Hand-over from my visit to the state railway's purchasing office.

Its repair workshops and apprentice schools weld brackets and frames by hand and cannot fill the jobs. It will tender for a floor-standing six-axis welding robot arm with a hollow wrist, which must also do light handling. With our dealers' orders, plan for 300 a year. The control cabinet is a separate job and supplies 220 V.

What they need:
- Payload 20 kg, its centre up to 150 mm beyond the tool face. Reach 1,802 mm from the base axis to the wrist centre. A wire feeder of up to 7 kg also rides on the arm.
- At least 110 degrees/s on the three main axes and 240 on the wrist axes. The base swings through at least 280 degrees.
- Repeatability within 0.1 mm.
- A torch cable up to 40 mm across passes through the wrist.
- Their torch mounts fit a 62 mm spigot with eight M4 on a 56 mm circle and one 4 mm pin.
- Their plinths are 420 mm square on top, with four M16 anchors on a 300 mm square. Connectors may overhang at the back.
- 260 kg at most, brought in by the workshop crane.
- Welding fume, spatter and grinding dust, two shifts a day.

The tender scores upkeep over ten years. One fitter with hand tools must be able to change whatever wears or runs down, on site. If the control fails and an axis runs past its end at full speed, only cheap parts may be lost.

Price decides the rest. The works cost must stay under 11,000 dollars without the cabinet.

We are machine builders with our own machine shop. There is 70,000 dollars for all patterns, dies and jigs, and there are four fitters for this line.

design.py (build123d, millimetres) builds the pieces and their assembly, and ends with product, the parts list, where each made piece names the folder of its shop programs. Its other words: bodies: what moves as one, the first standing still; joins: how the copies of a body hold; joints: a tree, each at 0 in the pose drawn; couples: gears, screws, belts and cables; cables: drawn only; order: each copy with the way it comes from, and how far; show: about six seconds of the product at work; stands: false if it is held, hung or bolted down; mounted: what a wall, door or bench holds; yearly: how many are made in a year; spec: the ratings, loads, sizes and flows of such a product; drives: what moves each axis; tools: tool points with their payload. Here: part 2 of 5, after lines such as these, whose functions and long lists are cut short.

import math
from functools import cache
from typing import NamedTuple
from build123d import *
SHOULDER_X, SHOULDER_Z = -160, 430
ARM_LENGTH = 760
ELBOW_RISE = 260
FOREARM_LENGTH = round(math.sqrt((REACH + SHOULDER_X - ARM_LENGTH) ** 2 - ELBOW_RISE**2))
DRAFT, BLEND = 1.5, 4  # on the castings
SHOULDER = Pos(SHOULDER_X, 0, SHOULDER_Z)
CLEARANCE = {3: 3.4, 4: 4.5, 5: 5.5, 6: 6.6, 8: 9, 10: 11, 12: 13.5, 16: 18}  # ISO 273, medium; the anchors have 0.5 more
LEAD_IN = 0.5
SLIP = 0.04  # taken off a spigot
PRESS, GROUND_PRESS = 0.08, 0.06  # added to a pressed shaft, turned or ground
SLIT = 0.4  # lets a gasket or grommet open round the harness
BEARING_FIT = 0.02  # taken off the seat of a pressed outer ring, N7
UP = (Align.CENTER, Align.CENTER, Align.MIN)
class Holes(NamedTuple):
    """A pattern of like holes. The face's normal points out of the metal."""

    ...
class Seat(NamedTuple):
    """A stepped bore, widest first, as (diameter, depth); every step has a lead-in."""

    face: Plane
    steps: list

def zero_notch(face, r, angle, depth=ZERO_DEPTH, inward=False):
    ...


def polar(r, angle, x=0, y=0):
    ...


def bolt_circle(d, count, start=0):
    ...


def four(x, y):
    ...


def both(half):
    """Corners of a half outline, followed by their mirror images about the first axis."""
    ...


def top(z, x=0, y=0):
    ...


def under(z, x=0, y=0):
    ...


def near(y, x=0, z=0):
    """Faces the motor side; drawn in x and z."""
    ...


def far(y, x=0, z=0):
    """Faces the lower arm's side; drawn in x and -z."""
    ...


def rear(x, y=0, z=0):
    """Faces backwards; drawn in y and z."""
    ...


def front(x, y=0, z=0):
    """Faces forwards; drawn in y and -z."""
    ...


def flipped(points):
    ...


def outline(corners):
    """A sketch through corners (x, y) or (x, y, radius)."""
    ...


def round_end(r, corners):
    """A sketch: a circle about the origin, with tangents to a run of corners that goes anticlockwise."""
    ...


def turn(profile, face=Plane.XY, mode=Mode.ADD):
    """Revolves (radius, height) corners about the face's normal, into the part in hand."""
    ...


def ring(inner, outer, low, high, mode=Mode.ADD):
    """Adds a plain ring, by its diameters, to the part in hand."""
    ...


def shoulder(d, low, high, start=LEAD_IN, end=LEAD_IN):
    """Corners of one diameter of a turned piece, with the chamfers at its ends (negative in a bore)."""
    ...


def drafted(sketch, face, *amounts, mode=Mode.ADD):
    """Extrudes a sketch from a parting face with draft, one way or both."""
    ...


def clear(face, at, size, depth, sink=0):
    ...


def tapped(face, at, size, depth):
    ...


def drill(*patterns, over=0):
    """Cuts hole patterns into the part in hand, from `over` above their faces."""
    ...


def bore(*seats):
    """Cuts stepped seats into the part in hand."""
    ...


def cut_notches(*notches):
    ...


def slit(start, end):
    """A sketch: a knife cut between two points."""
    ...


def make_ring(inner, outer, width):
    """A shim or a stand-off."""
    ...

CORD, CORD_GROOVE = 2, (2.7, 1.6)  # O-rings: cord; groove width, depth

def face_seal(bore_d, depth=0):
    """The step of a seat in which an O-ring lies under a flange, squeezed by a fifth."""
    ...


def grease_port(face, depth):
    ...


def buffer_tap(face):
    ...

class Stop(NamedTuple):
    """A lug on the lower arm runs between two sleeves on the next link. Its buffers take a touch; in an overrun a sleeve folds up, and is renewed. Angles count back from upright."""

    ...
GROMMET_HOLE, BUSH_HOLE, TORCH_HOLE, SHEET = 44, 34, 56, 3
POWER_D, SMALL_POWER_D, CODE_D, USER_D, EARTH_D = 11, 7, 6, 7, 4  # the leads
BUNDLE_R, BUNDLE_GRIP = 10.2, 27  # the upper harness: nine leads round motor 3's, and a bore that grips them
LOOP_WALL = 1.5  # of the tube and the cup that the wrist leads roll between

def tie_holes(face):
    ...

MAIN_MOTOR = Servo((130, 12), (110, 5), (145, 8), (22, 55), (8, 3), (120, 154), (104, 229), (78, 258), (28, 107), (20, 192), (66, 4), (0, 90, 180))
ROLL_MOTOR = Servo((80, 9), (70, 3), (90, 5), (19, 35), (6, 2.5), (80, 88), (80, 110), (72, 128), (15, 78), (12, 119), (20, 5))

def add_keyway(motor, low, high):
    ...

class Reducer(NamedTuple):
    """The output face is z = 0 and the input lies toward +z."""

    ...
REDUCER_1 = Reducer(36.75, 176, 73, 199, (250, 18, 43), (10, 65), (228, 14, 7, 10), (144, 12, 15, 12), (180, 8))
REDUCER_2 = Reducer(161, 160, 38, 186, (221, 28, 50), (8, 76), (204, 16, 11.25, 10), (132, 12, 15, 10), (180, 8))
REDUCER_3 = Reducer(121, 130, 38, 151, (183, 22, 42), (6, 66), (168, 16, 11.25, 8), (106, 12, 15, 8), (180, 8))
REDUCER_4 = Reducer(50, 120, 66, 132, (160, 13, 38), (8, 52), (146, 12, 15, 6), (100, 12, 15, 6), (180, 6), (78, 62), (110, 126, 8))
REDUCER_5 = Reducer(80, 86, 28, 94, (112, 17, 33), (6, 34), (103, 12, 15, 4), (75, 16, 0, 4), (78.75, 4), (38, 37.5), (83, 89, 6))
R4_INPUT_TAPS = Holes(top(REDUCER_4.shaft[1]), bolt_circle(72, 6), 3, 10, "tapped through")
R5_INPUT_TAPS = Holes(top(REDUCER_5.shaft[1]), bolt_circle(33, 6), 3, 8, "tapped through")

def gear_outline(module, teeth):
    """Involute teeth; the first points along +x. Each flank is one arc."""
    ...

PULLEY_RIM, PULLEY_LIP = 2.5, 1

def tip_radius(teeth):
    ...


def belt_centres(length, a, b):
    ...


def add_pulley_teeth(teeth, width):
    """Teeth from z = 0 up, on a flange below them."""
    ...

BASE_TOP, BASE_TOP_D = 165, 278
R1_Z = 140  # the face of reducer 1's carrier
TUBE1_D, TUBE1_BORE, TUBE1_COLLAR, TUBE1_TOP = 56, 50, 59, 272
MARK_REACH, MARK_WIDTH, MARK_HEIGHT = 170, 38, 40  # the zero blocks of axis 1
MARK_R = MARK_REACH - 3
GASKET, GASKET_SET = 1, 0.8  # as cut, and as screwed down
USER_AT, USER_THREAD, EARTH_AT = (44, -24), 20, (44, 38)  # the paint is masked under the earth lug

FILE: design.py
# ---------------------------------------------------------------- axis 1 gears
GEAR1_MODULE, PINION1_TEETH, WHEEL1_TEETH = 2, 23, 87
MOTOR1_ANGLE, MOTOR1_Z = -74, 282
MOTOR1_X, MOTOR1_Y = polar(GEAR1_MODULE * (PINION1_TEETH + WHEEL1_TEETH) / 2, MOTOR1_ANGLE)
WHEEL1_Z, WHEEL1_WIDTH, WHEEL1_BORE = 228, 16, 80
CENTRE_BEARING, CENTRE_BEARING_Z = (70, 90, 10), 250  # 6814, with C3 clearance since both rings are pressed
TUBE1_SEAL = (TUBE1_D, 72, 8)
PINION1_WIDTH, PINION1_HUB, PINION1_LENGTH = 25, 36, MAIN_MOTOR.shaft[1] + MAIN_MOTOR.collar + 0.5
WHEEL1_SCREWS = clear(top(WHEEL1_WIDTH), bolt_circle(98, 6), 6, WHEEL1_WIDTH, 6.5)
CENTRE_GEAR_TAPS = Holes(top(WHEEL1_Z), WHEEL1_SCREWS.at, 6, 12, "tapped through")


def make_centre_gear():
    """The input of reducer 1, sold with it."""
    low, journal = R1_Z + REDUCER_1.case[1] - 12, CENTRE_BEARING[0]
    with BuildPart() as gear:
        ring(TUBE1_D + 6, REDUCER_1.bore - 0.1, low, WHEEL1_Z)
        ring(TUBE1_D + 6, 88, low + 12.1, WHEEL1_Z)
        ring(TUBE1_D + 6, 112, WHEEL1_Z - CENTRE_GEAR_TAPS.depth, WHEEL1_Z)
        turn([(TUBE1_D / 2 + 3, WHEEL1_Z), *shoulder(WHEEL1_BORE - SLIP, WHEEL1_Z, WHEEL1_Z + WHEEL1_WIDTH, 0), *shoulder(journal + 5, WHEEL1_Z + WHEEL1_WIDTH, CENTRE_BEARING_Z, 0, 0),
              *shoulder(journal, CENTRE_BEARING_Z, CENTRE_BEARING_Z + CENTRE_BEARING[2], 0), (TUBE1_D / 2 + 3, CENTRE_BEARING_Z + CENTRE_BEARING[2])])
        drill(CENTRE_GEAR_TAPS)
    return gear.part


def make_centre_wheel():
    with BuildPart() as wheel:
        extrude(gear_outline(GEAR1_MODULE, WHEEL1_TEETH), WHEEL1_WIDTH)
        turn([(0, 0), *shoulder(WHEEL1_BORE, 0, WHEEL1_WIDTH, -LEAD_IN, -LEAD_IN), (0, WHEEL1_WIDTH)], mode=Mode.SUBTRACT)
        drill(WHEEL1_SCREWS)
    return wheel.part


def make_turret_pinion():
    """The end screw draws it against the collar of the motor's shaft."""
    with BuildPart() as pinion:
        extrude(gear_outline(GEAR1_MODULE, PINION1_TEETH), PINION1_WIDTH)
        turn([(0, PINION1_WIDTH), *shoulder(PINION1_HUB, PINION1_WIDTH, PINION1_LENGTH, 0), (0, PINION1_LENGTH)])
        turn([(0, 0), *shoulder(MAIN_MOTOR.shaft[0], 0, PINION1_LENGTH, -LEAD_IN, -LEAD_IN), (0, PINION1_LENGTH)], mode=Mode.SUBTRACT)
        add_keyway(MAIN_MOTOR, 0, PINION1_LENGTH)
    return pinion.part


END_WASHER = (6.6, 28, 3)

# ---------------------------------------------------------------- turret
DRUM_D, DRUM_LOW, DRUM_TOP = 274, BASE_TOP + 2, 256
MOTOR1_PAD, MOTOR1_PAD_LOW, PINION_BOSS = 138, 241, (86, 198)
MOTOR1_LAND, PAD_EAR = (132, 8), (100, 30, 14)  # the raised land under the motor; the ear behind it for a hose clip: reach, width, thickness
CHEEK_D, CHEEK_NEAR, CHEEK_FAR, CHEEK_RIM, CHEEK_FLOOR, CHEEK_WEB = 252, -32, 52, 9, -24, -14
CHEEK_RIB = [(6, -172, 90), (46, -252), (56, -252), (72, -160)]  # from the shoulder axis
CHEEK_HEEL = [(-112, CHEEK_NEAR, 12), (-65, CHEEK_NEAR, 22), (-64, 0, 100), (-65.5, CHEEK_FAR - 4, 22), (-112, CHEEK_FAR - 4, 12)]  # backs the rib's root: its plan, from axis 1
HEEL_HEIGHT, HEEL_BLEND = 100, 8  # it rises into the cheek's disc, and is blended into the drum
CHEEK_STEP = 32  # the lug of the lower arm runs beyond it
# A sleeve folds at 31 kN for 41 mm, 9 short of its screw's head: 1270 J. Stretched, at full speed, with payload and wire feeder, the arm brings 1150 J with its fall.
STOP2 = Stop((130, 158), 50, (-34, -18), ((-174, -1), (87, 1)), (25, 3, 68), 8)
GREASE_BOSS = (26, 5)  # on the pinion's boss: diameter, height
MOTOR2_Y, MOTOR2_PAD, R2_Y = -42, 138, 72
LIFT_PAD = (-10, 34, 131)  # middle, half length, height over the shoulder axis
SPINE_X, SPINE_TOP, SPINE_END = 12, 260, 126  # carries the harness bracket
GEAR_ROOM_D, GEAR_ROOM_TOP, PINION_ROOM = 190, 248, (62, 213)
R1_FLANGE_TOP = R1_Z + REDUCER_1.flange[2]
R2_FLANGE_Y = R2_Y - REDUCER_2.flange[2]


def on_shoulder(face, y):
    return face(y, SHOULDER_X, SHOULDER_Z)


TURRET_SEAT = Seat(under(DRUM_LOW), [(REDUCER_1.flange[0] + 2, R1_FLANGE_TOP - DRUM_LOW), (REDUCER_1.pilot, R1_Z + REDUCER_1.case[1] + 2 - DRUM_LOW)])
TURRET_BEARING_SEAT = Seat(under(GEAR_ROOM_TOP), [(CENTRE_BEARING[1] - BEARING_FIT, CENTRE_BEARING_Z + CENTRE_BEARING[2] - GEAR_ROOM_TOP), (84, 15), (TUBE1_SEAL[1], 15 + TUBE1_SEAL[2]), (TUBE1_D + 2, MOTOR1_Z - GEAR_ROOM_TOP)])
TURRET_CASE_TAPS = tapped(under(R1_FLANGE_TOP), flipped(REDUCER_1.case_at), 10, 17.5)
TURRET_MARK = zero_notch(under(DRUM_LOW), MARK_R, 180)
MOTOR1_SEAT = Seat(top(MOTOR1_Z, MOTOR1_X, MOTOR1_Y), [(MAIN_MOTOR.pilot[0] + 2 * CORD_GROOVE[0], CORD_GROOVE[1]), (MAIN_MOTOR.pilot[0], MAIN_MOTOR.pilot[1] + 1)])
MOTOR1_TAPS = tapped(MOTOR1_SEAT.face, MAIN_MOTOR.bolts, 8, 16)
EAR_TAP = Holes(MOTOR1_SEAT.face, [(PAD_EAR[0], 0)], 8, PAD_EAR[2], "tapped through")
BRACKET_TAPS = tapped(top(SPINE_TOP, SPINE_X, SPINE_END - 18), [(-14, 0), (14, 0)], 6, 12)
CHEEK_SEAT = Seat(on_shoulder(far, CHEEK_FAR), [(REDUCER_2.flange[0] + 3, CHEEK_FAR - R2_FLANGE_Y), (REDUCER_2.pilot, CHEEK_FAR - R2_Y + REDUCER_2.case[1] + 2)])
CHEEK_CASE_TAPS = tapped(on_shoulder(far, R2_FLANGE_Y), REDUCER_2.case_at, 10, 21)
MOTOR2_SEAT = Seat(on_shoulder(near, MOTOR2_Y), MOTOR1_SEAT.steps)
MOTOR2_TAPS = tapped(MOTOR2_SEAT.face, MAIN_MOTOR.bolts, 8, 16)
MARK2_R = 122
CHEEK_MARK = zero_notch(CHEEK_SEAT.face, MARK2_R, 180)
STOP2_TAPS = [STOP2.tap(end, SHOULDER) for end in (0, 1)]
LIFT_TAP = tapped(top(SHOULDER_Z + LIFT_PAD[2], SHOULDER_X, 0), [(0, 0)], 12, 22)  # for an eye bolt DIN 580 M12, to lift the turret alone
TURRET_GREASE = [grease_port(near(MOTOR1_Y - PINION_BOSS[0] / 2 - GREASE_BOSS[1], MOTOR1_X, 222), 14 + GREASE_BOSS[1]), grease_port(Plane(SHOULDER * Rot(0, -112.5, 0) * Pos(0, -8, CHEEK_D / 2)), 40),
                 grease_port(Plane(Rot(0, 0, 60) * rear(DRUM_D / 2, 0, WHEEL1_Z).location), 44)]  # the last vents the gear room of axis 1


def shoulder_polar(r, angle):
    """A point about the shoulder axis, by its angle back from upright."""
    return polar(r, 90 - angle)


@cache
def turret_skin(stock=0):
    parting, cheek = near(0), on_shoulder(near, 0)
    inner, outer = STOP2.radii
    with BuildPart() as skin:
        turn([(0, DRUM_LOW - stock), (DRUM_D / 2, DRUM_LOW - stock), (DRUM_D / 2, DRUM_TOP, 8), (0, DRUM_TOP + 6)])
        extrude(top(DRUM_TOP) * outline(CHEEK_HEEL), HEEL_HEIGHT)
        fillet(skin.edges(Select.NEW), HEEL_BLEND)
        turn([(0, DRUM_TOP), (48, DRUM_TOP), (46, MOTOR1_Z - 5, 4), (0, MOTOR1_Z - 3)])
        turn([(0, PINION_BOSS[1] - 2), (PINION_BOSS[0] / 2, PINION_BOSS[1], 10), (PINION_BOSS[0] / 2, DRUM_TOP - 8), (0, DRUM_TOP - 8)], top(0, MOTOR1_X, MOTOR1_Y))
        with BuildPart():
            with BuildSketch(top(MOTOR1_PAD_LOW, MOTOR1_X, MOTOR1_Y)):
                RectangleRounded(MOTOR1_PAD, MOTOR1_PAD, 14)
            (land, rise), (reach, wide, thick) = MOTOR1_LAND, PAD_EAR
            extrude(amount=MOTOR1_Z - rise - MOTOR1_PAD_LOW)
            with BuildSketch(top(MOTOR1_Z - thick, MOTOR1_X, MOTOR1_Y)):
                RectangleRounded(land, land, 11)
                SlotCenterPoint((reach / 2, 0), (reach, 0), wide)
            extrude(amount=thick + stock)
        drafted(outline([(x + SPINE_X, z + DRUM_TOP, 3) for x, z in four(28, SPINE_TOP - DRUM_TOP + 6)]), parting, -SPINE_END)
        drafted(outline([(-MARK_REACH, DRUM_LOW - 5), (-120, DRUM_LOW - 5), (-120, DRUM_LOW + MARK_HEIGHT), (-MARK_REACH, DRUM_LOW + MARK_HEIGHT, 8)]), parting, MARK_WIDTH / 2, -MARK_WIDTH / 2)
        split(bisect_by=top(DRUM_LOW - stock))
        d, high = GREASE_BOSS
        turn([(0, -high - 4), (d / 2 + 0.5, -high - 4), (d / 2, 0, 2), (0, 0)], TURRET_GREASE[0].face)
        drafted(round_end(CHEEK_D / 2, CHEEK_RIB), cheek, -CHEEK_NEAR, -CHEEK_STEP)
        drafted(outline([STOP2.corner(0, 2, inner - 20), STOP2.corner(0, 2, outer), (44, -250), (55, -250), (70, -160), (80, -60)]), cheek, 4 - CHEEK_FAR)
        with BuildPart():
            for end in (0, 1):
                block = [(0, inner - 24), (0, outer + 2, 3), (20, outer + 2, 8), (52, inner - 66)]
                drafted(outline([STOP2.corner(end, *corner) for corner in block]), cheek, -STOP2.y - STOP2.sleeve[0] / 2)
            turn([(0, CHEEK_FAR - 2), (inner - 1.5, CHEEK_FAR - 2), (inner - 1, CHEEK_FAR + 12), (0, CHEEK_FAR + 12)], on_shoulder(far, 0), Mode.SUBTRACT)
        turn([(0, CHEEK_STEP - 2), (CHEEK_D / 2 - 1.3, CHEEK_STEP - 2), (CHEEK_D / 2 - 2, CHEEK_FAR + stock), (0, CHEEK_FAR + stock)], on_shoulder(far, 0))
        x, half, high = LIFT_PAD
        drafted(outline([(x - half, 100), (x + half, 100), (x + half, high, 4), (x - half, high, 4)]), cheek, 22, -22)
        pad = outline([(x, z, 14) for x, z in four(MOTOR2_PAD / 2, MOTOR2_PAD / 2)])
        drafted(pad, on_shoulder(near, CHEEK_FLOOR + 1), CHEEK_FLOOR + 1 - MOTOR2_Y + stock)
        with BuildPart(mode=Mode.SUBTRACT) as recess:
            drafted(round_end(CHEEK_D / 2 - CHEEK_RIM, [(17, -168, 8), (66, -168, 8)]), on_shoulder(near, CHEEK_NEAR - 1), CHEEK_NEAR - 1 - CHEEK_FLOOR)
            drafted(pad, on_shoulder(near, CHEEK_FLOOR + 1), CHEEK_FLOOR - MOTOR2_Y, mode=Mode.SUBTRACT)
            fillet(recess.edges().group_by(Axis.Y)[-1], BLEND)
        with BuildPart(mode=Mode.SUBTRACT):  # below the cheek's disc the rib's web lies deeper
            web = round_end(CHEEK_D / 2 - CHEEK_RIM - BLEND - 1, [(19, -163, 4), (61, -163, 4)])
            drafted(web, on_shoulder(near, CHEEK_FLOOR - 1), CHEEK_FLOOR - 1 - CHEEK_WEB)
            r = CHEEK_D / 2 - CHEEK_RIM
            turn([(0, CHEEK_FLOOR - 1), (r, CHEEK_FLOOR - 1), (r + 0.5, CHEEK_WEB), (0, CHEEK_WEB)], on_shoulder(far, 0), Mode.SUBTRACT)
    return skin.part


@cache
def turret_rooms():
    """The hollows of the gears of axis 1 and of reducer 2."""
    with BuildPart() as gears:
        turn([(0, DRUM_LOW + 20), (GEAR_ROOM_D / 2, DRUM_LOW + 20), (GEAR_ROOM_D / 2, GEAR_ROOM_TOP, 4), (0, GEAR_ROOM_TOP)])
        turn([(0, PINION_ROOM[1]), (PINION_ROOM[0] / 2, PINION_ROOM[1], 4), (PINION_ROOM[0] / 2, MOTOR1_Z), (0, MOTOR1_Z)], top(0, MOTOR1_X, MOTOR1_Y))
    with BuildPart() as reducer:
        r = REDUCER_2.pilot / 2 - 4
        turn([(0, MOTOR2_Y), (40, MOTOR2_Y), (40, CHEEK_FLOOR + 10, 4), (r, CHEEK_FLOOR + 10, 4), (r, 10), (0, 10)], on_shoulder(far, 0))
    return gears.part, reducer.part


def make_turret():
    with BuildPart() as turret:
        add(turret_skin())
        add(turret_rooms(), mode=Mode.SUBTRACT)
        with Locations((SPINE_X, SPINE_END - 18, SPINE_TOP)):
            Box(70, 50, 10, align=UP, mode=Mode.SUBTRACT)
        bore(TURRET_SEAT, TURRET_BEARING_SEAT, MOTOR1_SEAT, CHEEK_SEAT, MOTOR2_SEAT)
        drill(TURRET_CASE_TAPS, MOTOR1_TAPS, EAR_TAP, BRACKET_TAPS, CHEEK_CASE_TAPS, MOTOR2_TAPS, LIFT_TAP, *TURRET_GREASE)
        drill(*STOP2_TAPS, over=1)
        cut_notches(TURRET_MARK, CHEEK_MARK)
    return turret.part


UPPER_Y, TURRET_LEADS = 6, [(0, -14, POWER_D), (19, 1, CODE_D), (-14, -9, POWER_D), (-19, 1, CODE_D)]  # in the base tube: the upper harness, and the leads of motors 1 and 2
HARNESS_SEAL, FOAM_SQUEEZE = 6, 2.3


def make_harness_seal():
    """Closes the turret's hole above the base tube."""
    with BuildPart() as seal:
        with BuildSketch():
            Circle(TURRET_BEARING_SEAT.steps[-1][0] / 2 + FOAM_SQUEEZE)
            for x, y, d in [(0, UPPER_Y, BUNDLE_GRIP), *TURRET_LEADS]:
                with Locations((x, y)):
                    Circle(d / 2, mode=Mode.SUBTRACT)
            for end in [(0, TUBE1_D), *(lead[:2] for lead in TURRET_LEADS)]:
                add(slit((0, UPPER_Y), end), mode=Mode.SUBTRACT)
        extrude(amount=HARNESS_SEAL)
    return seal.part


# The harness bracket: its foot lies on z = 0 with the screws on the x axis. Its eye stands low and beyond the lower arm, which clears it in an overrun.
BRACKET_WIDTH, BRACKET_FOOT, BRACKET_EYE, BRACKET_BEND = 60, (-12, 58), 38, 3
BRACKET_MOUTH = BUNDLE_GRIP + 1  # the harness is laid into the eye from above


def make_harness_bracket():
    back, out = BRACKET_FOOT
    with BuildPart() as bracket:
        side = [(back, 0), (out + SHEET, 0, BRACKET_BEND + SHEET), (out + SHEET, BRACKET_EYE), (out, BRACKET_EYE), (out, SHEET, BRACKET_BEND), (back, SHEET)]
        extrude(rear(-BRACKET_WIDTH / 2) * outline(side), BRACKET_WIDTH)
        with BuildSketch(far(out, 0, BRACKET_EYE)):
            Circle(BRACKET_WIDTH / 2)
        extrude(amount=SHEET)
        with Locations((0, out, BRACKET_EYE)):
            Box(BRACKET_MOUTH, 4 * SHEET, BRACKET_WIDTH, align=UP, mode=Mode.SUBTRACT)
        drill(Holes(near(out, 0, BRACKET_EYE), [(0, 0)], GROMMET_HOLE, SHEET), clear(top(SHEET), BRACKET_TAPS.at, 6, SHEET))
    return bracket.part


# ---------------------------------------------------------------- lower arm: z runs from the shoulder axis to the elbow's
ARM_FACE, ARM_PARTING, ARM_WALL = 68, 110, 7
GREASE_ROOM = 5  # in the middle of each reducer seat
ARM_BEVEL = (26, 15)
ARM_ROWS = [  # z, front edge, back edge, far face
    (-20, -112, 98, 148), (40, -127, 90, 151), (100, -131, 70, 154), (160, -131, 51, 156), (245, -129, 31, 156), (330, -124, 18, 156),
    (415, -118, 11, 155), (500, -112, 12, 153), (585, -107, 28, 151), (660, -103, 50, 148), (720, -99, 68, 146), (775, -90, 78, 144),
]
R3_Y = 78


class Hub(NamedTuple):
    z: int
    d: int
    face: int  # toward the reducer
    bevel: int  # where the far bevel starts
    back: tuple  # diameter and height of the far face
    opening: int
    unit: Reducer
    output: int  # height of the reducer's output face

    @property
    def web(self):
        return self.output + 18

    @property
    def seat(self):
        steps = [(self.unit.pilot + 3, self.output - self.unit.case[0] + 2 - self.face), (self.unit.output, self.output - self.face), face_seal(self.o_ring, self.output - self.face)]
        return Seat(near(self.face, 0, self.z), [(self.unit.flange[0] + 5, 3)] * (self.z == 0) + steps)

    @property
    def bolts(self):
        return clear(far(self.web, 0, self.z), self.unit.output_at, self.unit.output_bolts[3], self.web - self.output, 2)

    @property
    def pin(self):
        return Holes(near(self.output, 0, self.z), self.unit.pin_at, self.unit.pin[1], 9, "reamed")

    @property
    def grease(self):
        return grease_port(far(self.web, 0, self.z), self.web - self.output - GREASE_ROOM)._replace(at=[(-18, 0), (18, 0)])

    @property
    def grease_room(self):
        return self.unit.output_bolts[0] - 30

    @property
    def o_ring(self):
        return self.grease_room + 6

    @property
    def cover_taps(self):
        return Holes(far(self.back[1], 0, self.z), bolt_circle(self.opening + 16, 6), 5, 10, "tapped through")


SHOULDER_HUB = Hub(0, 251, CHEEK_FAR + 2, 120, (196, 160), 156, REDUCER_2, R2_Y)
ELBOW_HUB = Hub(ARM_LENGTH, 205, 66, 128, (168, 154), 126, REDUCER_3, R3_Y)
HUBS = SHOULDER_HUB, ELBOW_HUB
STOP3 = Stop((108, 144), 55, (-154, -174), ((-67, 1), (64, -1)), (16, 2, 34), 5)  # a sleeve folds at 14 kN for 20 mm: 280 J, where the forearm brings 200 J
STOPS = STOP2, STOP3
MARK3_R, MARK3_ANGLE = 100, 20  # below the level, behind
ARM_MARKS = zero_notch(SHOULDER_HUB.seat.face, MARK2_R, 180), zero_notch(ELBOW_HUB.seat.face, MARK3_R, -MARK3_ANGLE)


def lug_end(hub, stop, end):
    """The face of a stop lug that carries a buffer."""
    x, z = shoulder_polar(sum(stop.radii) / 2, stop.lug[end])
    way = shoulder_polar(1, stop.lug[end] + math.copysign(90, stop.lug[end] - stop.lug[1 - end]))
    return Plane((x, stop.y, hub.z + z), x_dir=(0, 1, 0), z_dir=(way[0], 0, way[1]))


ARM_BUFFERS = [buffer_tap(lug_end(hub, stop, end)) for hub, stop in zip(HUBS, STOPS) for end in (0, 1)]
LUG_TAPS = [tapped(near(stop.lug_face, 0, hub.z), [shoulder_polar(sum(stop.radii) / 2, sum(stop.lug) / 2)], 6, 10) for hub, stop in zip(HUBS, STOPS)]  # for a block that shortens the range
EARTH_BOSS = (135, 44, 16, 6)  # in the shoulder hub: angle, radius, diameter, height; left bare
ARM_EARTH_TAP = tapped(far(SHOULDER_HUB.web + EARTH_BOSS[3], *polar(EARTH_BOSS[1], -EARTH_BOSS[0])), [(0, 0)], 5, 8)


def arm_section(z, ahead, behind, back, wall=0):
    a, b, low, high = ahead + wall, behind - wall, ARM_FACE + wall, back - wall
    wide, deep = ARM_BEVEL[0] - wall / 3, ARM_BEVEL[1] - wall / 3
    corners = [(a, ARM_PARTING), (a + 1, low + deep, 5), (a + wide, low, 8), (b - wide + 6, low, 8), (b - 1, low + deep, 5),
               (b, ARM_PARTING), (b - 1, high - deep, 5), (b - wide + 6, high, 8), (a + wide, high, 8), (a + 1, high - deep, 5)]
    return top(z) * outline(corners)


@cache
def arm_skin(stock=0):
    with BuildPart() as skin:
        loft([arm_section(*row) for row in ARM_ROWS])
        for hub in HUBS:
            r, (d, back) = hub.d / 2, hub.back
            turn([(0, hub.face - stock), (r - 1.5, hub.face - stock), (r, ARM_PARTING), (r - 0.5, hub.bevel, 10), (d / 2, back), *([(d / 2 - 0.2, back + stock)] if stock else []), (0, back + stock)], far(0, 0, hub.z))
        for hub, stop in zip(HUBS, STOPS):
            (inner, outer), (a, b) = stop.radii, stop.lug
            middle = (a + b) / 2
            lug = [shoulder_polar(inner, a), (*shoulder_polar(outer, a), 3), (*shoulder_polar(outer + 1, middle), 30), (*shoulder_polar(outer, b), 3), shoulder_polar(inner, b), (*shoulder_polar(inner + 1, middle), 30)]
            drafted(outline(lug), near(ARM_FACE + 5, 0, hub.z), ARM_FACE + 5 - stop.lug_face)
        for hub in HUBS:
            r = hub.grease_room / 2
            turn([(0, hub.face - 5), (r + 1, hub.face - 5), (r, hub.output + GREASE_ROOM, 3), (0, hub.output + GREASE_ROOM)], far(0, 0, hub.z), Mode.SUBTRACT)
    return skin.part

@cache
def arm_room():
    """The cable way."""
    with BuildPart() as room:
        loft([arm_section(*row, ARM_WALL) for row in ARM_ROWS[1:-1]])
        for hub in HUBS:
            ring_top = hub.back[1] - hub.cover_taps.depth
            turn([(0, hub.face - 1), (hub.d / 2 + 2, hub.face - 1), (hub.d / 2 + 2, hub.web - 1), (0, hub.web - 1)], far(0, 0, hub.z), Mode.SUBTRACT)
            r = hub.d / 2 - ARM_WALL - 2
            turn([(0, hub.web), (r, hub.web, 6), (r, hub.bevel - 3, 6), (hub.back[0] / 2 - 3, ring_top, 3), (hub.opening / 2, ring_top), (hub.opening / 2, hub.back[1] + 10), (0, hub.back[1] + 10)], far(0, 0, hub.z))
        d, high = EARTH_BOSS[2:]
        turn([(0, -high), (d / 2 + 1, -high), (d / 2, 0), (0, 0)], ARM_EARTH_TAP.face, Mode.SUBTRACT)
    return room.part


def make_lower_arm():
    with BuildPart() as arm:
        add(arm_skin())
        add(arm_room(), mode=Mode.SUBTRACT)
        bore(*(hub.seat for hub in HUBS))
        drill(*(holes for hub in HUBS for holes in (hub.bolts, hub.pin, hub.grease, hub.cover_taps)), *ARM_BUFFERS, *LUG_TAPS, ARM_EARTH_TAP)
        cut_notches(*ARM_MARKS)
    return arm.part


def hub_disc(hub, hole):
    with BuildSketch() as disc:
        Circle(hub.opening / 2 + 16)
        Circle(hole / 2, mode=Mode.SUBTRACT)
        with Locations(*hub.cover_taps.at):
            Circle(CLEARANCE[5] / 2, mode=Mode.SUBTRACT)
    return disc.sketch


@cache
def make_hub_cover(hub):
    """One of two halves that close round the harness."""
    with BuildPart() as cover:
        extrude(hub_disc(hub, GROMMET_HOLE), SHEET)
        split(bisect_by=rear(SLIT / 2))
    return cover.part


def make_hub_gasket(hub):
    with BuildPart() as gasket:
        extrude(hub_disc(hub, hub.opening), GASKET)
        extrude(slit((0, 0), polar(hub.opening, 30)), GASKET, mode=Mode.SUBTRACT)
    return gasket.part


ARM_WAY = [(0, 115, 0), (-50, 112, 260), (-50, 114, 540), (0, 121, ARM_LENGTH)]  # of the harness
HARNESS_BEND, ARM_BEND = 39, 33  # in the open, and in the lower arm
ARM_SLEEVE = (30, 34, 85)  # its bore and outside, and how far above the shoulder axis it ends


def make_hose(corners, radius, inner, outer):
    with BuildPart() as hose:
        with BuildLine() as way:
            FilletPolyline(corners, radius=radius)
        with BuildSketch(Plane(way.line @ 0, z_dir=way.line % 0)):
            Circle(outer / 2)
            Circle(inner / 2, mode=Mode.SUBTRACT)
        sweep()
    return hose.part


def make_arm_sleeve():
    """Hangs in the elbow's grommet, keeps the harness off the cast walls and lets it twist. Its slit is left off."""
    inner, outer, short = ARM_SLEEVE
    a, b, c, d = map(Vector, ARM_WAY)
    return make_hose([a + (b - a).normalized() * short, b, c, d, Vector(0, ELBOW_HUB.back[1] + 10, ARM_LENGTH)], ARM_BEND, inner, outer)


# ---------------------------------------------------------------- elbow: axis 3 is the y axis, the forearm points to -x
ELBOW_D, ELBOW_FAR, MOTOR3_Y = 204, 64, -25
RIB_FAR, RIB_WEB = 43, 10
RIB = [(-88, 157), (-88, 215), (-232, 215), (-232, 172), (-250, 149, 6), (-314, 149, 5), (-282, 88, 6), (-240, 88, 10)]
RIB_POCKET = [(-176, 156, 8), (-234, 156, 8), (-244, 141, 8), (-299, 141, 2), (-276, 98, 6), (-236, 98, 18), (-176, 33, 6)]
RIB_ROOM = [(-153, 42), (-102, 42), (-102, 210), (-153, 210)]
GUSSET, GUSSET_FOOT, GUSSET_SLOPE = [(-88, 100), (-88, 224), (-112, 224), (-112, 100)], 110, 22  # it rises from the rib's far face to the barrel's rim
BARREL_D, BARREL_FRONT, BARREL_REAR, BARREL_BORE = 184, -243, -85, 166
BARREL_RIM_D, BARREL_RIM_FRONT = 195, -108
FEEDER_PADS, FEEDER_PAD = (-232, -112), (20, 76, 111)  # for a wire feeder of 8 kg at most: places; length, width, height over axis 4
PAD_BLEND = 8
CASE_TURN, CASE_FRONT, CASE_REAR, CASE_HALF, CASE_END, CASE_WALL = 22, -165, -90, 62, 232, 8  # the belt case, turned about axis 4
R4_X = -250  # the output face of reducer 4
ROLL_TEETH, ROLL_BELT, ROLL_BELT_WIDTH, ROLL_BELT_X = (60, 30), 550, 15, -152
ROLL_PAD_CORNERS = [(-38, -61), (38, -61), (38, 14), (11, 60), (-11, 60), (-38, 14)]
ROLL_CENTRES = belt_centres(ROLL_BELT, *ROLL_TEETH)
ROLL_PAD_X, ROLL_PLATE, ROLL_SLOTS, SLOT_TRAVEL = -167, 6, [(0, 51), (-28, -52), (28, -52)], 6
R3_FLANGE_Y = R3_Y - REDUCER_3.flange[2]
R4_FLANGE_X = R4_X + REDUCER_4.flange[2]
R4_WALL_X = R4_X + REDUCER_4.case[1] + 2
LEADS_X, ROLL_LEADS_AT = -106, (-198, 100)  # where leads pass the barrel and the rib
LEADS_BOSS_D, LEADS_Y = 46, 108  # a boss carries the barrel's rim round the leads' hole
WINDOW_D, WINDOW_COVER = 80, (106, 1.5)  # in the back of the belt case, over the motor's pulley


def on_axis4(face, x):
    return face(x, 0, ELBOW_RISE)


def belt_case(x, drop=0):
    """Faces backwards, turned with the belt case, `drop` from axis 4 toward its motor."""
    return Plane(on_axis4(rear, x).location * Rot(0, 0, -CASE_TURN) * Pos(0, -drop))


def reversed_face(face):
    return Plane(face.origin, x_dir=-face.x_dir, z_dir=-face.z_dir)


ROLL_PAD = reversed_face(belt_case(ROLL_PAD_X, ROLL_CENTRES))
USER_WAY = (Vector(*RIB[6][:2]) - Vector(*RIB[5][:2])).normalized()
USER_ALONG, GAS_ALONG = 24, 53  # down the rib's nose: the socket for a wire feeder, and a plugged port for a gas union
USER_FACE = Plane((RIB[5][0] + USER_ALONG * USER_WAY.X, 28, RIB[5][1] + USER_ALONG * USER_WAY.Y), x_dir=(0, 1, 0), z_dir=(USER_WAY.Y, 0, -USER_WAY.X))
ELBOW_SEAT = Seat(far(ELBOW_FAR), [(REDUCER_3.flange[0] + 3, ELBOW_FAR - R3_FLANGE_Y), (REDUCER_3.pilot, ELBOW_FAR - R3_Y + REDUCER_3.case[1] + 2)])
ELBOW_CASE_TAPS = tapped(far(R3_FLANGE_Y), REDUCER_3.case_at, 8, 23)
MOTOR3_SEAT = Seat(near(MOTOR3_Y), MOTOR1_SEAT.steps)
MOTOR3_TAPS = tapped(MOTOR3_SEAT.face, MAIN_MOTOR.bolts, 8, 16)
BARREL_SEAT = Seat(on_axis4(front, BARREL_FRONT), [(REDUCER_4.flange[0] + 2, R4_FLANGE_X - BARREL_FRONT), (REDUCER_4.pilot, R4_WALL_X - BARREL_FRONT)])
BARREL_BOLTS = clear(on_axis4(front, R4_FLANGE_X), REDUCER_4.case_at, 6, R4_WALL_X - R4_FLANGE_X)
CAP_TAPS = tapped(on_axis4(rear, BARREL_REAR), bolt_circle(182, 6, 30), 4, 9)
ROLL_TAPS = Holes(ROLL_PAD, ROLL_SLOTS, 5, CASE_FRONT + CASE_WALL + 2 - ROLL_PAD_X, "tapped through")
ROLL_HOLE = Seat(ROLL_PAD, [(62, ROLL_TAPS.depth)])
LEADS_SEAT = Seat(far(LEADS_Y, LEADS_X, ELBOW_RISE), [(BUSH_HOLE, LEADS_Y - BARREL_BORE / 2 + 4)])
ROLL_LEADS_SEAT = Seat(far(RIB_WEB, *ROLL_LEADS_AT), [(BUSH_HOLE, RIB_WEB)])
FEEDER_TAPS = tapped(top(ELBOW_RISE + FEEDER_PAD[2]), [(x, y) for x in FEEDER_PADS for y in (-28, 28)], 6, 11)
USER_TAP = Holes(USER_FACE, [(0, 0)], USER_THREAD, 12, "tapped through", fine=1)
GAS_TAP = grease_port(USER_FACE.shift_origin(USER_FACE.origin + Vector(USER_WAY.X, 0, USER_WAY.Y) * (GAS_ALONG - USER_ALONG)), USER_TAP.depth)
CLAMP_ANGLE, CLAMP_PAD = 27, (22, 109, 36)  # for the leads of motor 3: half width, height over axis 3, length
CLAMP_TAP = tapped(Plane(Rot(0, CLAMP_ANGLE, 0) * Pos(0, 0, CLAMP_PAD[1]) * Rot(-DRAFT, 0, 0) * Pos(0, 20)), [(0, 0)], 5, 10)
ROLL_LEADS = (4, -8, CODE_D), (0, 9, SMALL_POWER_D)  # in the rib's bush
ELBOW_GREASE = grease_port(under(-ELBOW_D / 2, 0, 6), 32)
CASE_BACK = Pos(CASE_REAR, CASE_HALF, 0) * Rot(0, 0, -DRAFT)
WINDOW = Plane(CASE_BACK * rear(0, ROLL_PAD.origin.Y - CASE_HALF, ROLL_PAD.origin.Z).location)
WINDOW_TAPS = Holes(WINDOW, bolt_circle((WINDOW_D + WINDOW_COVER[0]) / 2, 3), 4, 9, "tapped through")
STOP3_TAPS = [STOP3.tap(end) for end in (0, 1)]
MARK4_R = BARREL_D / 2 - 1
ELBOW_MARKS = zero_notch(ELBOW_SEAT.face, MARK3_R, MARK3_ANGLE), zero_notch(BARREL_SEAT.face, MARK4_R, 0)
# For two swivel rings M10 and a sling with equal legs of 0.5 m. With the lower arm 18 degrees back and the forearm at its lower limit
HOIST_TAPS = tapped(FEEDER_TAPS.face, [(FEEDER_PADS[1], 0)], 10, 18), tapped(rear(ELBOW_D / 2, -4), [(0, 0)], 10, 22)._replace(sink=(30, 2))


@cache
def elbow_skin(stock=0):
    parting, r, (inner, outer) = near(0), ELBOW_D / 2, STOP3.radii
    with BuildPart() as skin:
        turn([(0, MOTOR3_Y - stock), (r - 9, MOTOR3_Y - stock), (r - 8.5, MOTOR3_Y + 1), (r - 0.5, MOTOR3_Y + 7), (r, 0), (r - 1.7, ELBOW_FAR + stock), (0, ELBOW_FAR + stock)], far(0))
        drafted(round_end(r - 1, RIB), parting, -RIB_FAR)
        for end in (0, 1):
            block = [(-16, inner - 16), (0, inner + 8), (0, outer - 4, 3), (24, outer - 4, 5), (26, inner - 32)]
            drafted(outline([STOP3.corner(end, *corner) for corner in block]), parting, -STOP3.y - STOP3.sleeve[0] / 2)
        half, high, long = CLAMP_PAD
        drafted(Rot(0, 0, -CLAMP_ANGLE) * outline([(-half, r - 12), (half, r - 12), (half, high, 2), (-half, high, 2)]), parting, -long)
        rim, barrel = BARREL_RIM_D / 2, BARREL_D / 2
        turn([(0, BARREL_FRONT - stock), (barrel, BARREL_FRONT - stock), (barrel, BARREL_RIM_FRONT - 8, 6), (rim, BARREL_RIM_FRONT, 6), (rim, BARREL_REAR + stock), (0, BARREL_REAR + stock)], on_axis4(rear, 0))
        with BuildPart():
            drafted(outline(GUSSET), parting, -rim)
            split(bisect_by=far(RIB_FAR, 0, GUSSET_FOOT).rotated((-GUSSET_SLOPE, 0, 0)), keep=Keep.BOTTOM)
        with BuildPart():
            turn([(0, BARREL_BORE / 2), (LEADS_BOSS_D / 2 + 0.7, BARREL_BORE / 2), (LEADS_BOSS_D / 2, LEADS_Y + stock), (0, LEADS_Y + stock)], far(0, LEADS_X, ELBOW_RISE))
            split(bisect_by=rear(BARREL_REAR + stock), keep=Keep.BOTTOM)
        with BuildPart() as case:
            side = outline([(-CASE_HALF, 0), (-CASE_HALF, -CASE_END), (CASE_HALF, -CASE_END), polar(40, CASE_TURN, CASE_HALF, -CASE_END), (CASE_HALF, 0)])
            extrude(belt_case(CASE_FRONT - 2) * side, CASE_REAR - CASE_FRONT + 2)
            drafted(outline([(CASE_FRONT - 1, -50), (CASE_REAR, -50), (CASE_REAR, 350), (CASE_FRONT - 1, 350)]), near(CASE_HALF), 220, mode=Mode.INTERSECT)
            fillet(case.edges(), 4)
        extrude(ROLL_PAD.offset(stock) * outline([(x, y, 8) for x, y in ROLL_PAD_CORNERS]), -stock - CASE_WALL)
        long, wide, high = FEEDER_PAD
        for x in FEEDER_PADS:
            drafted(outline([(x - long / 2, 70), (x + long / 2, 70), (x + long / 2, high + 4), (x - long / 2, high + 4)]), near(0, 0, ELBOW_RISE), wide / 2, -wide / 2)
        split(bisect_by=top(ELBOW_RISE + high + stock), keep=Keep.BOTTOM)
        between = lambda edge: FEEDER_PADS[0] < edge.center().X < FEEDER_PADS[1] and abs(edge.center().Y) < wide / 2 - 1
        fillet(skin.edges().filter_by(GeomType.BSPLINE).filter_by(between).filter_by_position(Axis.Z, ELBOW_RISE + barrel - 10, ELBOW_RISE + barrel + 1), PAD_BLEND)
        drafted(outline(RIB_POCKET), near(RIB_FAR + 1), RIB_FAR + 1 - RIB_WEB, mode=Mode.SUBTRACT)
    return skin.part


@cache
def elbow_rooms():
    """The hollows of reducer 3, and of the barrel with the belt case."""
    with BuildPart() as reducer:
        r = REDUCER_3.pilot / 2 - 4
        turn([(0, MOTOR3_Y), (40, MOTOR3_Y), (40, MOTOR3_Y + 14, 3), (r - 12, MOTOR3_Y + 14, 4), (r - 12, 2, 3), (r, 2, 3), (r, 20), (0, 20)], far(0))
    with BuildPart() as barrel:
        turn([(0, R4_WALL_X), (BARREL_BORE / 2, R4_WALL_X), (BARREL_BORE / 2, BARREL_REAR + 10), (0, BARREL_REAR + 10)], on_axis4(rear, 0))
        with BuildPart() as case:
            half, end = CASE_HALF - CASE_WALL, CASE_END - CASE_WALL
            extrude(belt_case(CASE_FRONT + CASE_WALL + 2) * outline([(-half, 0), (-half, -end), (half, -end), (half, 0)]), CASE_REAR - CASE_FRONT - 2 * CASE_WALL - 4)
            fillet(case.edges(), 5)
        extrude(far(-40) * outline([(x, -z, 8) for x, z in RIB_ROOM]), RIB_FAR - CASE_WALL + 40)
        turn([(0, -2 * CASE_WALL), (WINDOW_D / 2, -2 * CASE_WALL), (WINDOW_D / 2, 1), (0, 1)], WINDOW)
    return reducer.part, barrel.part


def make_elbow():
    with BuildPart() as elbow:
        add(elbow_skin())
        add(elbow_rooms(), mode=Mode.SUBTRACT)
        bore(ELBOW_SEAT, MOTOR3_SEAT, BARREL_SEAT, ROLL_HOLE, LEADS_SEAT, ROLL_LEADS_SEAT)
        drill(ELBOW_CASE_TAPS, MOTOR3_TAPS, BARREL_BOLTS, CAP_TAPS, ROLL_TAPS, FEEDER_TAPS, USER_TAP, GAS_TAP, ELBOW_GREASE, CLAMP_TAP)
        drill(*STOP3_TAPS, *HOIST_TAPS, WINDOW_TAPS, over=1)
        cut_notches(*ELBOW_MARKS)
    return elbow.part


def make_belt_cover():
    """Through its window the belt of axis 4 is laid on, and plucked for its tension.."""
    with BuildPart() as cover:
        with BuildSketch():
            Circle(WINDOW_COVER[0] / 2)
            with Locations(*WINDOW_TAPS.at):
                Circle(CLEARANCE[4] / 2, mode=Mode.SUBTRACT)
        extrude(amount=WINDOW_COVER[1])
    return cover.part


# The wrist leads roll as a flat U between the neck tube and a cup, which also walls them off from the belt of axis 4. The cap clamps cup and lid.
CUP_D, CUP_DEPTH, CUP_RIM, CUP_HOLE, CUP_BEND = 160, 41, 174, 65, 3
CUP_BORE, CUP_TIE_ANGLE = CUP_D - 2 * LOOP_WALL, 90  # the tie's place, from the socket downward
CUP_SOCKET = Holes(rear(CUP_D / 2, 0, LEADS_X - BARREL_REAR), [(0, 0)], BUSH_HOLE, 4)
CUP_TIE = tie_holes(Plane(Rot(0, 0, -CUP_TIE_ANGLE) * Pos(CUP_BORE / 2, 0, LEADS_X - BARREL_REAR) * Rot(0, -90, 0)))
CUP_INSIDE = [(CUP_HOLE / 2, -CUP_DEPTH), (CUP_BORE / 2, -CUP_DEPTH, CUP_BEND), (CUP_BORE / 2, LOOP_WALL, CUP_BEND + LOOP_WALL), (CUP_RIM / 2, LOOP_WALL)]


def make_loop_cup():
    floor = -CUP_DEPTH - LOOP_WALL
    with BuildPart() as cup:
        turn([*CUP_INSIDE, (CUP_RIM / 2, 0), (CUP_D / 2, 0, CUP_BEND), (CUP_D / 2, floor, CUP_BEND + LOOP_WALL), (CUP_HOLE / 2, floor)])
        drill(CUP_SOCKET, CUP_TIE, over=1)
    return cup.part


def make_loop_lid():
    with BuildPart() as lid:
        with BuildSketch():
            Circle(CUP_RIM / 2)
            Circle(CUP_HOLE / 2, mode=Mode.SUBTRACT)
        extrude(amount=LOOP_WALL)
    return lid.part


CAP_HEIGHT, CAP_WALL, CAP_GAP = 18, 5, 0.1  # it bears on the lid, and its rim stands just off the barrel
CAP_RECESS = Seat(under(0), [(CUP_RIM + 0.5, 2 * LOOP_WALL - CAP_GAP)])
CAP_SCREWS = clear(top(CAP_HEIGHT), CAP_TAPS.at, 4, CAP_HEIGHT, CAP_HEIGHT - 8)
CAP_HOLE = Seat(top(CAP_HEIGHT), [(TORCH_HOLE, CAP_WALL + 1)])


def elbow_cap_skin():
    with BuildPart() as skin:
        turn([(0, 0), (BARREL_RIM_D / 2, 0), (BARREL_RIM_D / 2 - 1, CAP_HEIGHT, 9), (0, CAP_HEIGHT)])
    return skin.part


def elbow_cap_room():
    with BuildPart() as room:
        turn([(0, 0), (BARREL_BORE / 2, 0), (BARREL_BORE / 2 - 3, CAP_HEIGHT - CAP_WALL, 6), (0, CAP_HEIGHT - CAP_WALL)])
    return room.part


def make_elbow_cap():
    with BuildPart() as cap:
        add(elbow_cap_skin())
        add(elbow_cap_room(), mode=Mode.SUBTRACT)
        bore(CAP_RECESS, CAP_HOLE)
        drill(CAP_SCREWS)
    return cap.part


def roll_plate_outline():
    half = ROLL_MOTOR.flange[0] / 2
    return outline([(-half, -64, 8), (half, -64, 8), (half, 38, 8), (10, 63, 8), (-10, 63, 8), (-half, 38, 8)])


def motor_plate(sketch, thickness, motor, slots, way):
    """A slotted plate that slides along `way` to tension its belt; the motor sits on its upper face."""
    with BuildPart() as plate:
        with BuildSketch():
            add(sketch)
            Circle(motor.pilot[0] / 2 + 0.1, mode=Mode.SUBTRACT)
            with Locations(*slots):
                SlotOverall(CLEARANCE[5] + SLOT_TRAVEL, CLEARANCE[5], rotation=way, mode=Mode.SUBTRACT)
        extrude(amount=thickness)
    return plate.part


ROLL_PLATE_TAPS = Holes(top(ROLL_PLATE), ROLL_MOTOR.bolts, 5, ROLL_PLATE, "tapped through")


def roll_plate_blank():
    return motor_plate(roll_plate_outline(), ROLL_PLATE, ROLL_MOTOR, ROLL_SLOTS, 90)


def make_roll_plate():
    with BuildPart() as plate:
        add(roll_plate_blank())
        drill(ROLL_PLATE_TAPS)
    return plate.part


# ---------------------------------------------------------------- pulleys
def set_screw_tap(teeth, width, bore_d):
    """Through the groove opposite the keyway."""
    return Holes(front(-tip_radius(teeth), 0, width / 2), [(0, 0)], 4, tip_radius(teeth) - bore_d / 2 + 0.5, "tapped through")


def make_keyed_pulley(motor, teeth, width):
    with BuildPart() as pulley:
        add_pulley_teeth(teeth, width)
        turn([(0, -PULLEY_LIP), *shoulder(motor.shaft[0], -PULLEY_LIP, width, -LEAD_IN, -LEAD_IN), (0, width)], mode=Mode.SUBTRACT)
        add_keyway(motor, -PULLEY_LIP, width)
        drill(set_screw_tap(teeth, width, motor.shaft[0]))
    return pulley.part


class Spigoted(NamedTuple):
    """A pulley that is screwed to the end of a hollow input shaft."""

    teeth: int
    width: int
    hub: float  # from the shaft's end to the teeth
    unit: Reducer
    bore: float
    taps: Holes
    screw: int

    @property
    def screws(self):
        return clear(top(self.width), self.taps.at, 3, self.width + self.hub, self.width + self.hub - self.screw + 6)

    @property
    def hub_profile(self):
        neck = shoulder(self.unit.shaft[0] + 2, -self.hub, -PULLEY_LIP, LEAD_IN, 0) if self.hub > PULLEY_LIP else []
        return [*shoulder(self.unit.bore - SLIP, -self.hub - 3, -self.hub, 0.3, 0), *neck]


ROLL_PULLEY = Spigoted(ROLL_TEETH[0], ROLL_BELT_WIDTH + 1, ROLL_BELT_X - R4_X - REDUCER_4.shaft[1], REDUCER_4, 63, R4_INPUT_TAPS, 30)


def make_input_pulley(pulley):
    with BuildPart() as part:
        add_pulley_teeth(pulley.teeth, pulley.width)
        turn([(0, -pulley.hub - 3), *pulley.hub_profile, (0, -PULLEY_LIP)])
        ring(0, pulley.bore, -pulley.hub - 3, pulley.width, Mode.SUBTRACT)
        drill(pulley.screws)
    return part.part


# ---------------------------------------------------------------- neck and its tube: z runs forward from reducer 4's output face
NECK_D, NECK_BACK, NECK_FRONT, NECK_SPIGOT, NECK_PLAY, NECK_CIRCLE = 192, -5, 10, (130, 16), 0.12, 174
TUBE4_D, TUBE4_BORE, TUBE4_COLLAR, TUBE4_LENGTH = 62, 58, 65, 169
TUBE4_LAND, LOOP_Z = TUBE4_BORE + 2 * LOOP_WALL, R4_X - LEADS_X
TUBE4_SLOT, TUBE4_TIE_ANGLE = (30, LOOP_Z + 17, 3), 42  # the wrist leads come out through it: width, closed end, corners
TUBE4_TIE = tie_holes(Plane(Rot(0, 0, TUBE4_TIE_ANGLE) * Pos(TUBE4_LAND / 2, 0, LOOP_Z) * Rot(0, 90, 0)))
NECK_BOLTS = clear(top(NECK_SPIGOT[1]), REDUCER_4.output_at, 6, NECK_SPIGOT[1], 6.5)
NECK_SCREWS = clear(under(NECK_BACK), bolt_circle(NECK_CIRCLE, 12, 15), 6, NECK_FRONT - NECK_BACK, 6.5)
NECK_PIN = Holes(under(0), REDUCER_4.pin_at, REDUCER_4.pin[1], 7, "reamed")
NECK_CLOCK = Holes(top(NECK_FRONT), [(-NECK_CIRCLE / 2, 0)], REDUCER_4.pin[1], 7, "reamed")  # the forearm's dowel
NECK_MARK = zero_notch(under(NECK_BACK), MARK4_R, 0)


def neck_profile():
    return [*shoulder(REDUCER_4.output, 0, NECK_BACK, 0, -LEAD_IN), *shoulder(NECK_D, NECK_BACK, NECK_FRONT, 1.5), *shoulder(NECK_SPIGOT[0] - NECK_PLAY, NECK_FRONT, NECK_SPIGOT[1], 0), *shoulder(TUBE4_D, NECK_SPIGOT[1], 0, -LEAD_IN, 0)]


def make_neck():
    with BuildPart() as neck:
        turn(neck_profile())
        drill(NECK_BOLTS, NECK_SCREWS, NECK_PIN, NECK_CLOCK)
        cut_notches(NECK_MARK)
    return neck.part


def tube4_profile():
    collar = NECK_SPIGOT[1]
    return [*shoulder(TUBE4_BORE, collar + 3, -TUBE4_LENGTH, -LEAD_IN, -LEAD_IN), *shoulder(TUBE4_LAND, -TUBE4_LENGTH, -1, LEAD_IN, 0), *shoulder(TUBE4_D + PRESS, 0, collar, 0, 0), *shoulder(TUBE4_COLLAR - 0.5, collar, collar + 3, 0, 0)]


def make_neck_tube():
    with BuildPart() as tube:
        turn(tube4_profile())
        wide, end, corner = TUBE4_SLOT
        with BuildSketch(rear(0, 0, end)):
            RectangleRounded(wide, TUBE4_LENGTH, corner, align=(Align.CENTER, Align.MAX))
        extrude(amount=TUBE4_D, mode=Mode.SUBTRACT)
        drill(TUBE4_TIE, over=1)
    return tube.part


# ---------------------------------------------------------------- forearm: axis 5 is the y axis, x runs back toward the elbow
RIM_Y, RING_FAR, RING_D, FOREARM_WALL = -108, -70.5, 152, 6
FOREARM_REAR = FOREARM_LENGTH + R4_X - NECK_FRONT
FOREARM_ROWS = [  # x, half height, far face
    (30, 66, -71, 6, 6), (98, 49.6, -71, 6, 6), (150, 60, -69, 6, 6), (160, 62, -40, 8, 8), (205, 71, -38, 8, 8), (255, 71, 14, 16, 12),
    (290, 71, 66, 62, 26), (470, 71, 66, 62, 26), (526, 54, 60, 50, 22),
]
BELL = [(66, 452), (95, 530, 40), (95, 560)]  # radius, x
BELL_PAD, BELL_STEPS = (522, FOREARM_REAR - 3), ((18, -105), (32, -99))  # from, to; half height and face of the pad and of its plinth
OPENING = [(40, 29), (222, 29, 10), (250, 56, 10), (472, 56, 10), (508, 42, 10)]  # half of the way in under the covers
CHANNEL_Y, LIP_Y, LEDGE_Y, LEDGE = -86, -92, -94, (14, 38, 10)  # motor ledges: width, nearest to the middle, thickness
TORCH_Y, TORCH_X, TORCH_END = 51, 258, 495  # the channel for a torch cable, past the wrist motors: middle, outlet, rear end
CONDUIT, CONDUIT_Z = (45, 47, 50), -3.9  # bore, skin, over the wire and the cuffs; it lies low in the neck tube, with the wrist leads above it
CONDUIT_WIRE, CONDUIT_CUFF = (2, 12), 20  # the wire's width and pitch
CONDUIT_JOG, CONDUIT_BEND = (536, 469), 90  # the wire keeps it round down to a bend of 50
CHIN = (151, 177, -68, -41, -69)  # a pad under the step: from and to along the forearm and across it, face
PRY_X, PRY_SLOT = 312, (24, 10, 3)  # under the cover's lower edge: length, width (half of it in the air), depth
R5_Y = -65  # the output face of reducer 5
PITCH_TEETH, SPIN_TEETH, WRIST_BELT_WIDTH = (30, 30), (28, 28), 8  # driven, motor
PITCH_CENTRES, SPIN_CENTRES = belt_centres(800, *PITCH_TEETH), belt_centres(950, *SPIN_TEETH)
PITCH_PULLEY = Spigoted(PITCH_TEETH[0], WRIST_BELT_WIDTH + 2, PULLEY_LIP, REDUCER_5, 24, R5_INPUT_TAPS, 12)
PITCH_BELT_Y = R5_Y - REDUCER_5.shaft[1] - PULLEY_LIP
SPIN_BELT_Y = PITCH_BELT_Y - PITCH_PULLEY.width - 2.5
WRIST_PLATE, WRIST_SLOTS = (68, 108, 5), four(22, 46)
R5_FLANGE_Y = R5_Y - REDUCER_5.flange[1]
COVER_Y = RIM_Y - GASKET_SET
COVER_FACE, COVER_WALL, COVER_START, COVER_BLEND = -133, 4, 98, 6
COVER_RIM = [(COVER_START, 49.6), (205, 71), (470, 71), (526, 54)]
COVER_TOP = [(COVER_START, 25), (205, 42), (460, 42), (504, 29)]
COVER_SIDE_AT = [(x, z) for x in (207, 252, 324, 396, 466) for z in (-63, 63)]
COVER_ROW_AT = [(207, z) for z in (-36, -12, 12, 36)]
# The row's two middle screws stand between the belts' strands, so they go into slim pillars, 4 mm clear of the teeth.
PILLARS_AT, PILLAR, PILLAR_STUD = COVER_ROW_AT[1:3], (6, 30), 6  # across flats, length
POST, POST_Y = (14, 36), -98  # under the pillars, below both belts
COVER_NOSE_AT = [(125, z) for z in (-38, 38)]  # screwed from the far side
BLUE_R, BLUE_HALF, BLUE_BLEND = 72, 48, 16  # radius, half height of the tail, the rounded shoulder
BLUE_DOME = (22, -148, 220)  # the crown: its place along the forearm and across it, radius
SEAM, SEAM_FOAM, SEAM_ARCH = 3.6, 6, (38.5, 24.5)  # between the two covers: gap, its seal as cut, half heights of the belts' way at the joint face and at the roof
BLUE_BEVEL = (56, 10, 24)  # along the tail's flanks: half heights at the joint face and at the crown, angle to the forearm's line

RING_SEAT = Seat(near(RIM_Y), [(REDUCER_5.flange[0] + 2, R5_FLANGE_Y - RIM_Y), (REDUCER_5.pilot, RING_FAR - RIM_Y)])
RING_TAPS = Holes(near(R5_FLANGE_Y), REDUCER_5.case_at, 4, RING_FAR - R5_FLANGE_Y, "tapped through")
BLUE_SCREWS = clear(far(RING_FAR), bolt_circle(132, 4, 45), 4, RING_FAR - RIM_Y, 6)
NOSE_SCREWS = BLUE_SCREWS._replace(at=COVER_NOSE_AT)
MARK5_R = RING_D / 2 - 2
RING_MARK = zero_notch(far(RING_FAR), MARK5_R, -90)
COVER_TAPS = tapped(near(RIM_Y), COVER_SIDE_AT + COVER_ROW_AT[::3], 4, 10)
POST_TAPS = tapped(near(POST_Y), PILLARS_AT, 4, PILLAR_STUD + 2)
LEDGE_TAPS = Holes(near(LEDGE_Y), [(x + u, v) for x in (PITCH_CENTRES, SPIN_CENTRES) for u, v in WRIST_SLOTS], 5, LEDGE[2], "tapped through")
BELL_SEAT = Seat(rear(FOREARM_REAR), [(NECK_SPIGOT[0], NECK_SPIGOT[1] - NECK_FRONT + 1)])
BELL_TAPS = tapped(BELL_SEAT.face, NECK_SCREWS.at, 6, 14)
BELL_PIN = NECK_CLOCK._replace(face=BELL_SEAT.face)


def forearm_section(x, half, back, across, up, wall=0, stock=0):
    half, back, low = half - wall, back - wall, LIP_Y if wall else RIM_Y - stock
    return rear(x) * outline(both([(low, half), (back - across, half, up / 2), (back - 1.5, half - up, up / 2), (back, 0)]))


@cache
def forearm_skin(stock=0):
    start, end = BELL_PAD
    with BuildPart() as skin:
        loft([forearm_section(*row, stock=stock) for row in FOREARM_ROWS], ruled=True)
        turn([(0, RIM_Y - stock), (RING_D / 2, RIM_Y - stock), (RING_D / 2, RING_FAR), (0, RING_FAR)], far(0))
        turn([(0, BELL[0][1]), *BELL, (BELL[-1][0], FOREARM_REAR + stock), (0, FOREARM_REAR + stock)], rear(0))
        channel = TORCH_HOLE / 2 + FOREARM_WALL
        turn([(0, TORCH_X), (channel, TORCH_X, 2), (channel, TORCH_END + 12), (0, TORCH_END + 12)], rear(0, TORCH_Y))
        drafted(outline([(x, y, 3) for x, y in ((CHIN[0], CHIN[2]), (CHIN[1], CHIN[2]), (CHIN[1], CHIN[3]), (CHIN[0] + 10, CHIN[3]))]), top(-50), CHIN[4] + 50)
        for half, face in BELL_STEPS:
            drafted(outline([(start, face), (end, face, 4), (end, -70), (start, -70)]), top(0), half, -half)
    return skin.part


@cache
def forearm_room(stock=0):
    """The hollow for belts, motors and leads."""
    wide, inner, thick = LEDGE
    with BuildPart() as room:
        loft([forearm_section(*row, FOREARM_WALL) for row in [(218, 71, -26, 10, 9), *FOREARM_ROWS[5:-1], (518, 56, 60, 50, 22)]], ruled=True)
        extrude(near(CHANNEL_Y) * outline(both(OPENING)), 60)
        turn([(0, 470), (58, 470), (88, 534, 20), (88, FOREARM_REAR - 24, 4), (56, FOREARM_REAR - 16, 4), (56, FOREARM_REAR + 1), (0, FOREARM_REAR + 1)], rear(0))
        turn([(0, TORCH_X - 1), (TORCH_HOLE / 2, TORCH_X - 1), (TORCH_HOLE / 2, TORCH_END), (0, TORCH_END)], rear(0, TORCH_Y))
        for x, z in LEDGE_TAPS.at:
            with BuildSketch(near(LEDGE_Y + thick, x, z + math.copysign(12, z))):
                RectangleRounded(wide, 2 * (abs(z) + 12 - inner), 5)
            extrude(amount=thick + stock, mode=Mode.SUBTRACT)
        with BuildSketch(near(RING_FAR, COVER_ROW_AT[0][0], 0)):
            SlotOverall(POST[1], POST[0], rotation=90)
        extrude(amount=RING_FAR - POST_Y + stock, mode=Mode.SUBTRACT)
    return room.part


def make_forearm():
    with BuildPart() as forearm:
        add(forearm_skin())
        add(forearm_room(), mode=Mode.SUBTRACT)
        bore(RING_SEAT, BELL_SEAT)
        drill(RING_TAPS, BLUE_SCREWS, COVER_TAPS, POST_TAPS, LEDGE_TAPS, BELL_TAPS, BELL_PIN)
        drill(NOSE_SCREWS, over=2)
        cut_notches(RING_MARK)
        with BuildSketch(near(RIM_Y, PRY_X, -COVER_RIM[1][1])):
            SlotOverall(*PRY_SLOT[:2])
        extrude(amount=-PRY_SLOT[2], mode=Mode.SUBTRACT)
    return forearm.part


def make_torch_conduit():
    """Leads a torch cable from the elbow's cap to the forearm's outlet, and keeps it off the leads and encoders.. Its wire helix is drawn as rings."""
    (inner, skin, outer), (wide, pitch) = CONDUIT, CONDUIT_WIRE
    start = FOREARM_LENGTH + BARREL_REAR + CAP_HEIGHT - 9
    corners = [(start, 0, CONDUIT_Z), (CONDUIT_JOG[0], 0, CONDUIT_Z), (CONDUIT_JOG[1], TORCH_Y, 0), (TORCH_X, TORCH_Y, 0)]
    with BuildLine() as way:
        FilletPolyline(corners, radius=CONDUIT_BEND)
    line = way.wire()
    ribs = [(along, wide) for along in range(CONDUIT_CUFF + pitch, int(line.length) - CONDUIT_CUFF - wide, pitch)]
    with BuildPart() as conduit:
        add(make_hose(corners, CONDUIT_BEND, inner, skin))
        for along, long in [(0, CONDUIT_CUFF), *ribs, (line.length - CONDUIT_CUFF, CONDUIT_CUFF)]:
            with Locations(Plane(line @ (along / line.length), z_dir=line % (along / line.length))):
                add(make_ring(inner + 1, outer, long))
    return conduit.part


COVER_SIDE_SCREWS = clear(near(COVER_FACE), COVER_SIDE_AT, 4, COVER_Y - COVER_FACE, COVER_Y - COVER_FACE - 3)
PILLAR_END = POST_Y - PILLAR[1]
COVER_ROW_SCREWS = clear(near(COVER_FACE), COVER_ROW_AT[::3], 4, COVER_Y - COVER_FACE, 2.2)
PILLAR_SCREWS = COVER_ROW_SCREWS._replace(at=PILLARS_AT, depth=PILLAR_END - COVER_FACE)
COVER_NOSE_TAPS = tapped(far(COVER_Y), COVER_NOSE_AT, 4, 9)


PILLAR_TAP = Holes(top(PILLAR[1]), [(0, 0)], 4, 8, "tapped through")


@cache
def make_pillar():
    flats, length = PILLAR
    with BuildPart() as pillar:
        with BuildSketch():
            RegularPolygon(flats / 2, 6, major_radius=False)
        extrude(amount=length)
        turn([(0, -PILLAR_STUD), *shoulder(POST_TAPS.d, -PILLAR_STUD, 0, end=0), (0, 0)])
        drill(PILLAR_TAP)
    return pillar.part


def cover_loft(rim, face, high, low=COVER_Y):
    with BuildPart() as body:
        loft([near(low) * outline(both(rim)), near(high) * outline(both(face))], ruled=True)
    return body.part


def side_cover_skin():
    with BuildPart() as skin:
        add(cover_loft(COVER_RIM, COVER_TOP, COVER_FACE))
        fillet(skin.edges().group_by(Axis.Y)[0].sort_by(Axis.X)[1:], COVER_BLEND)
    return skin.part
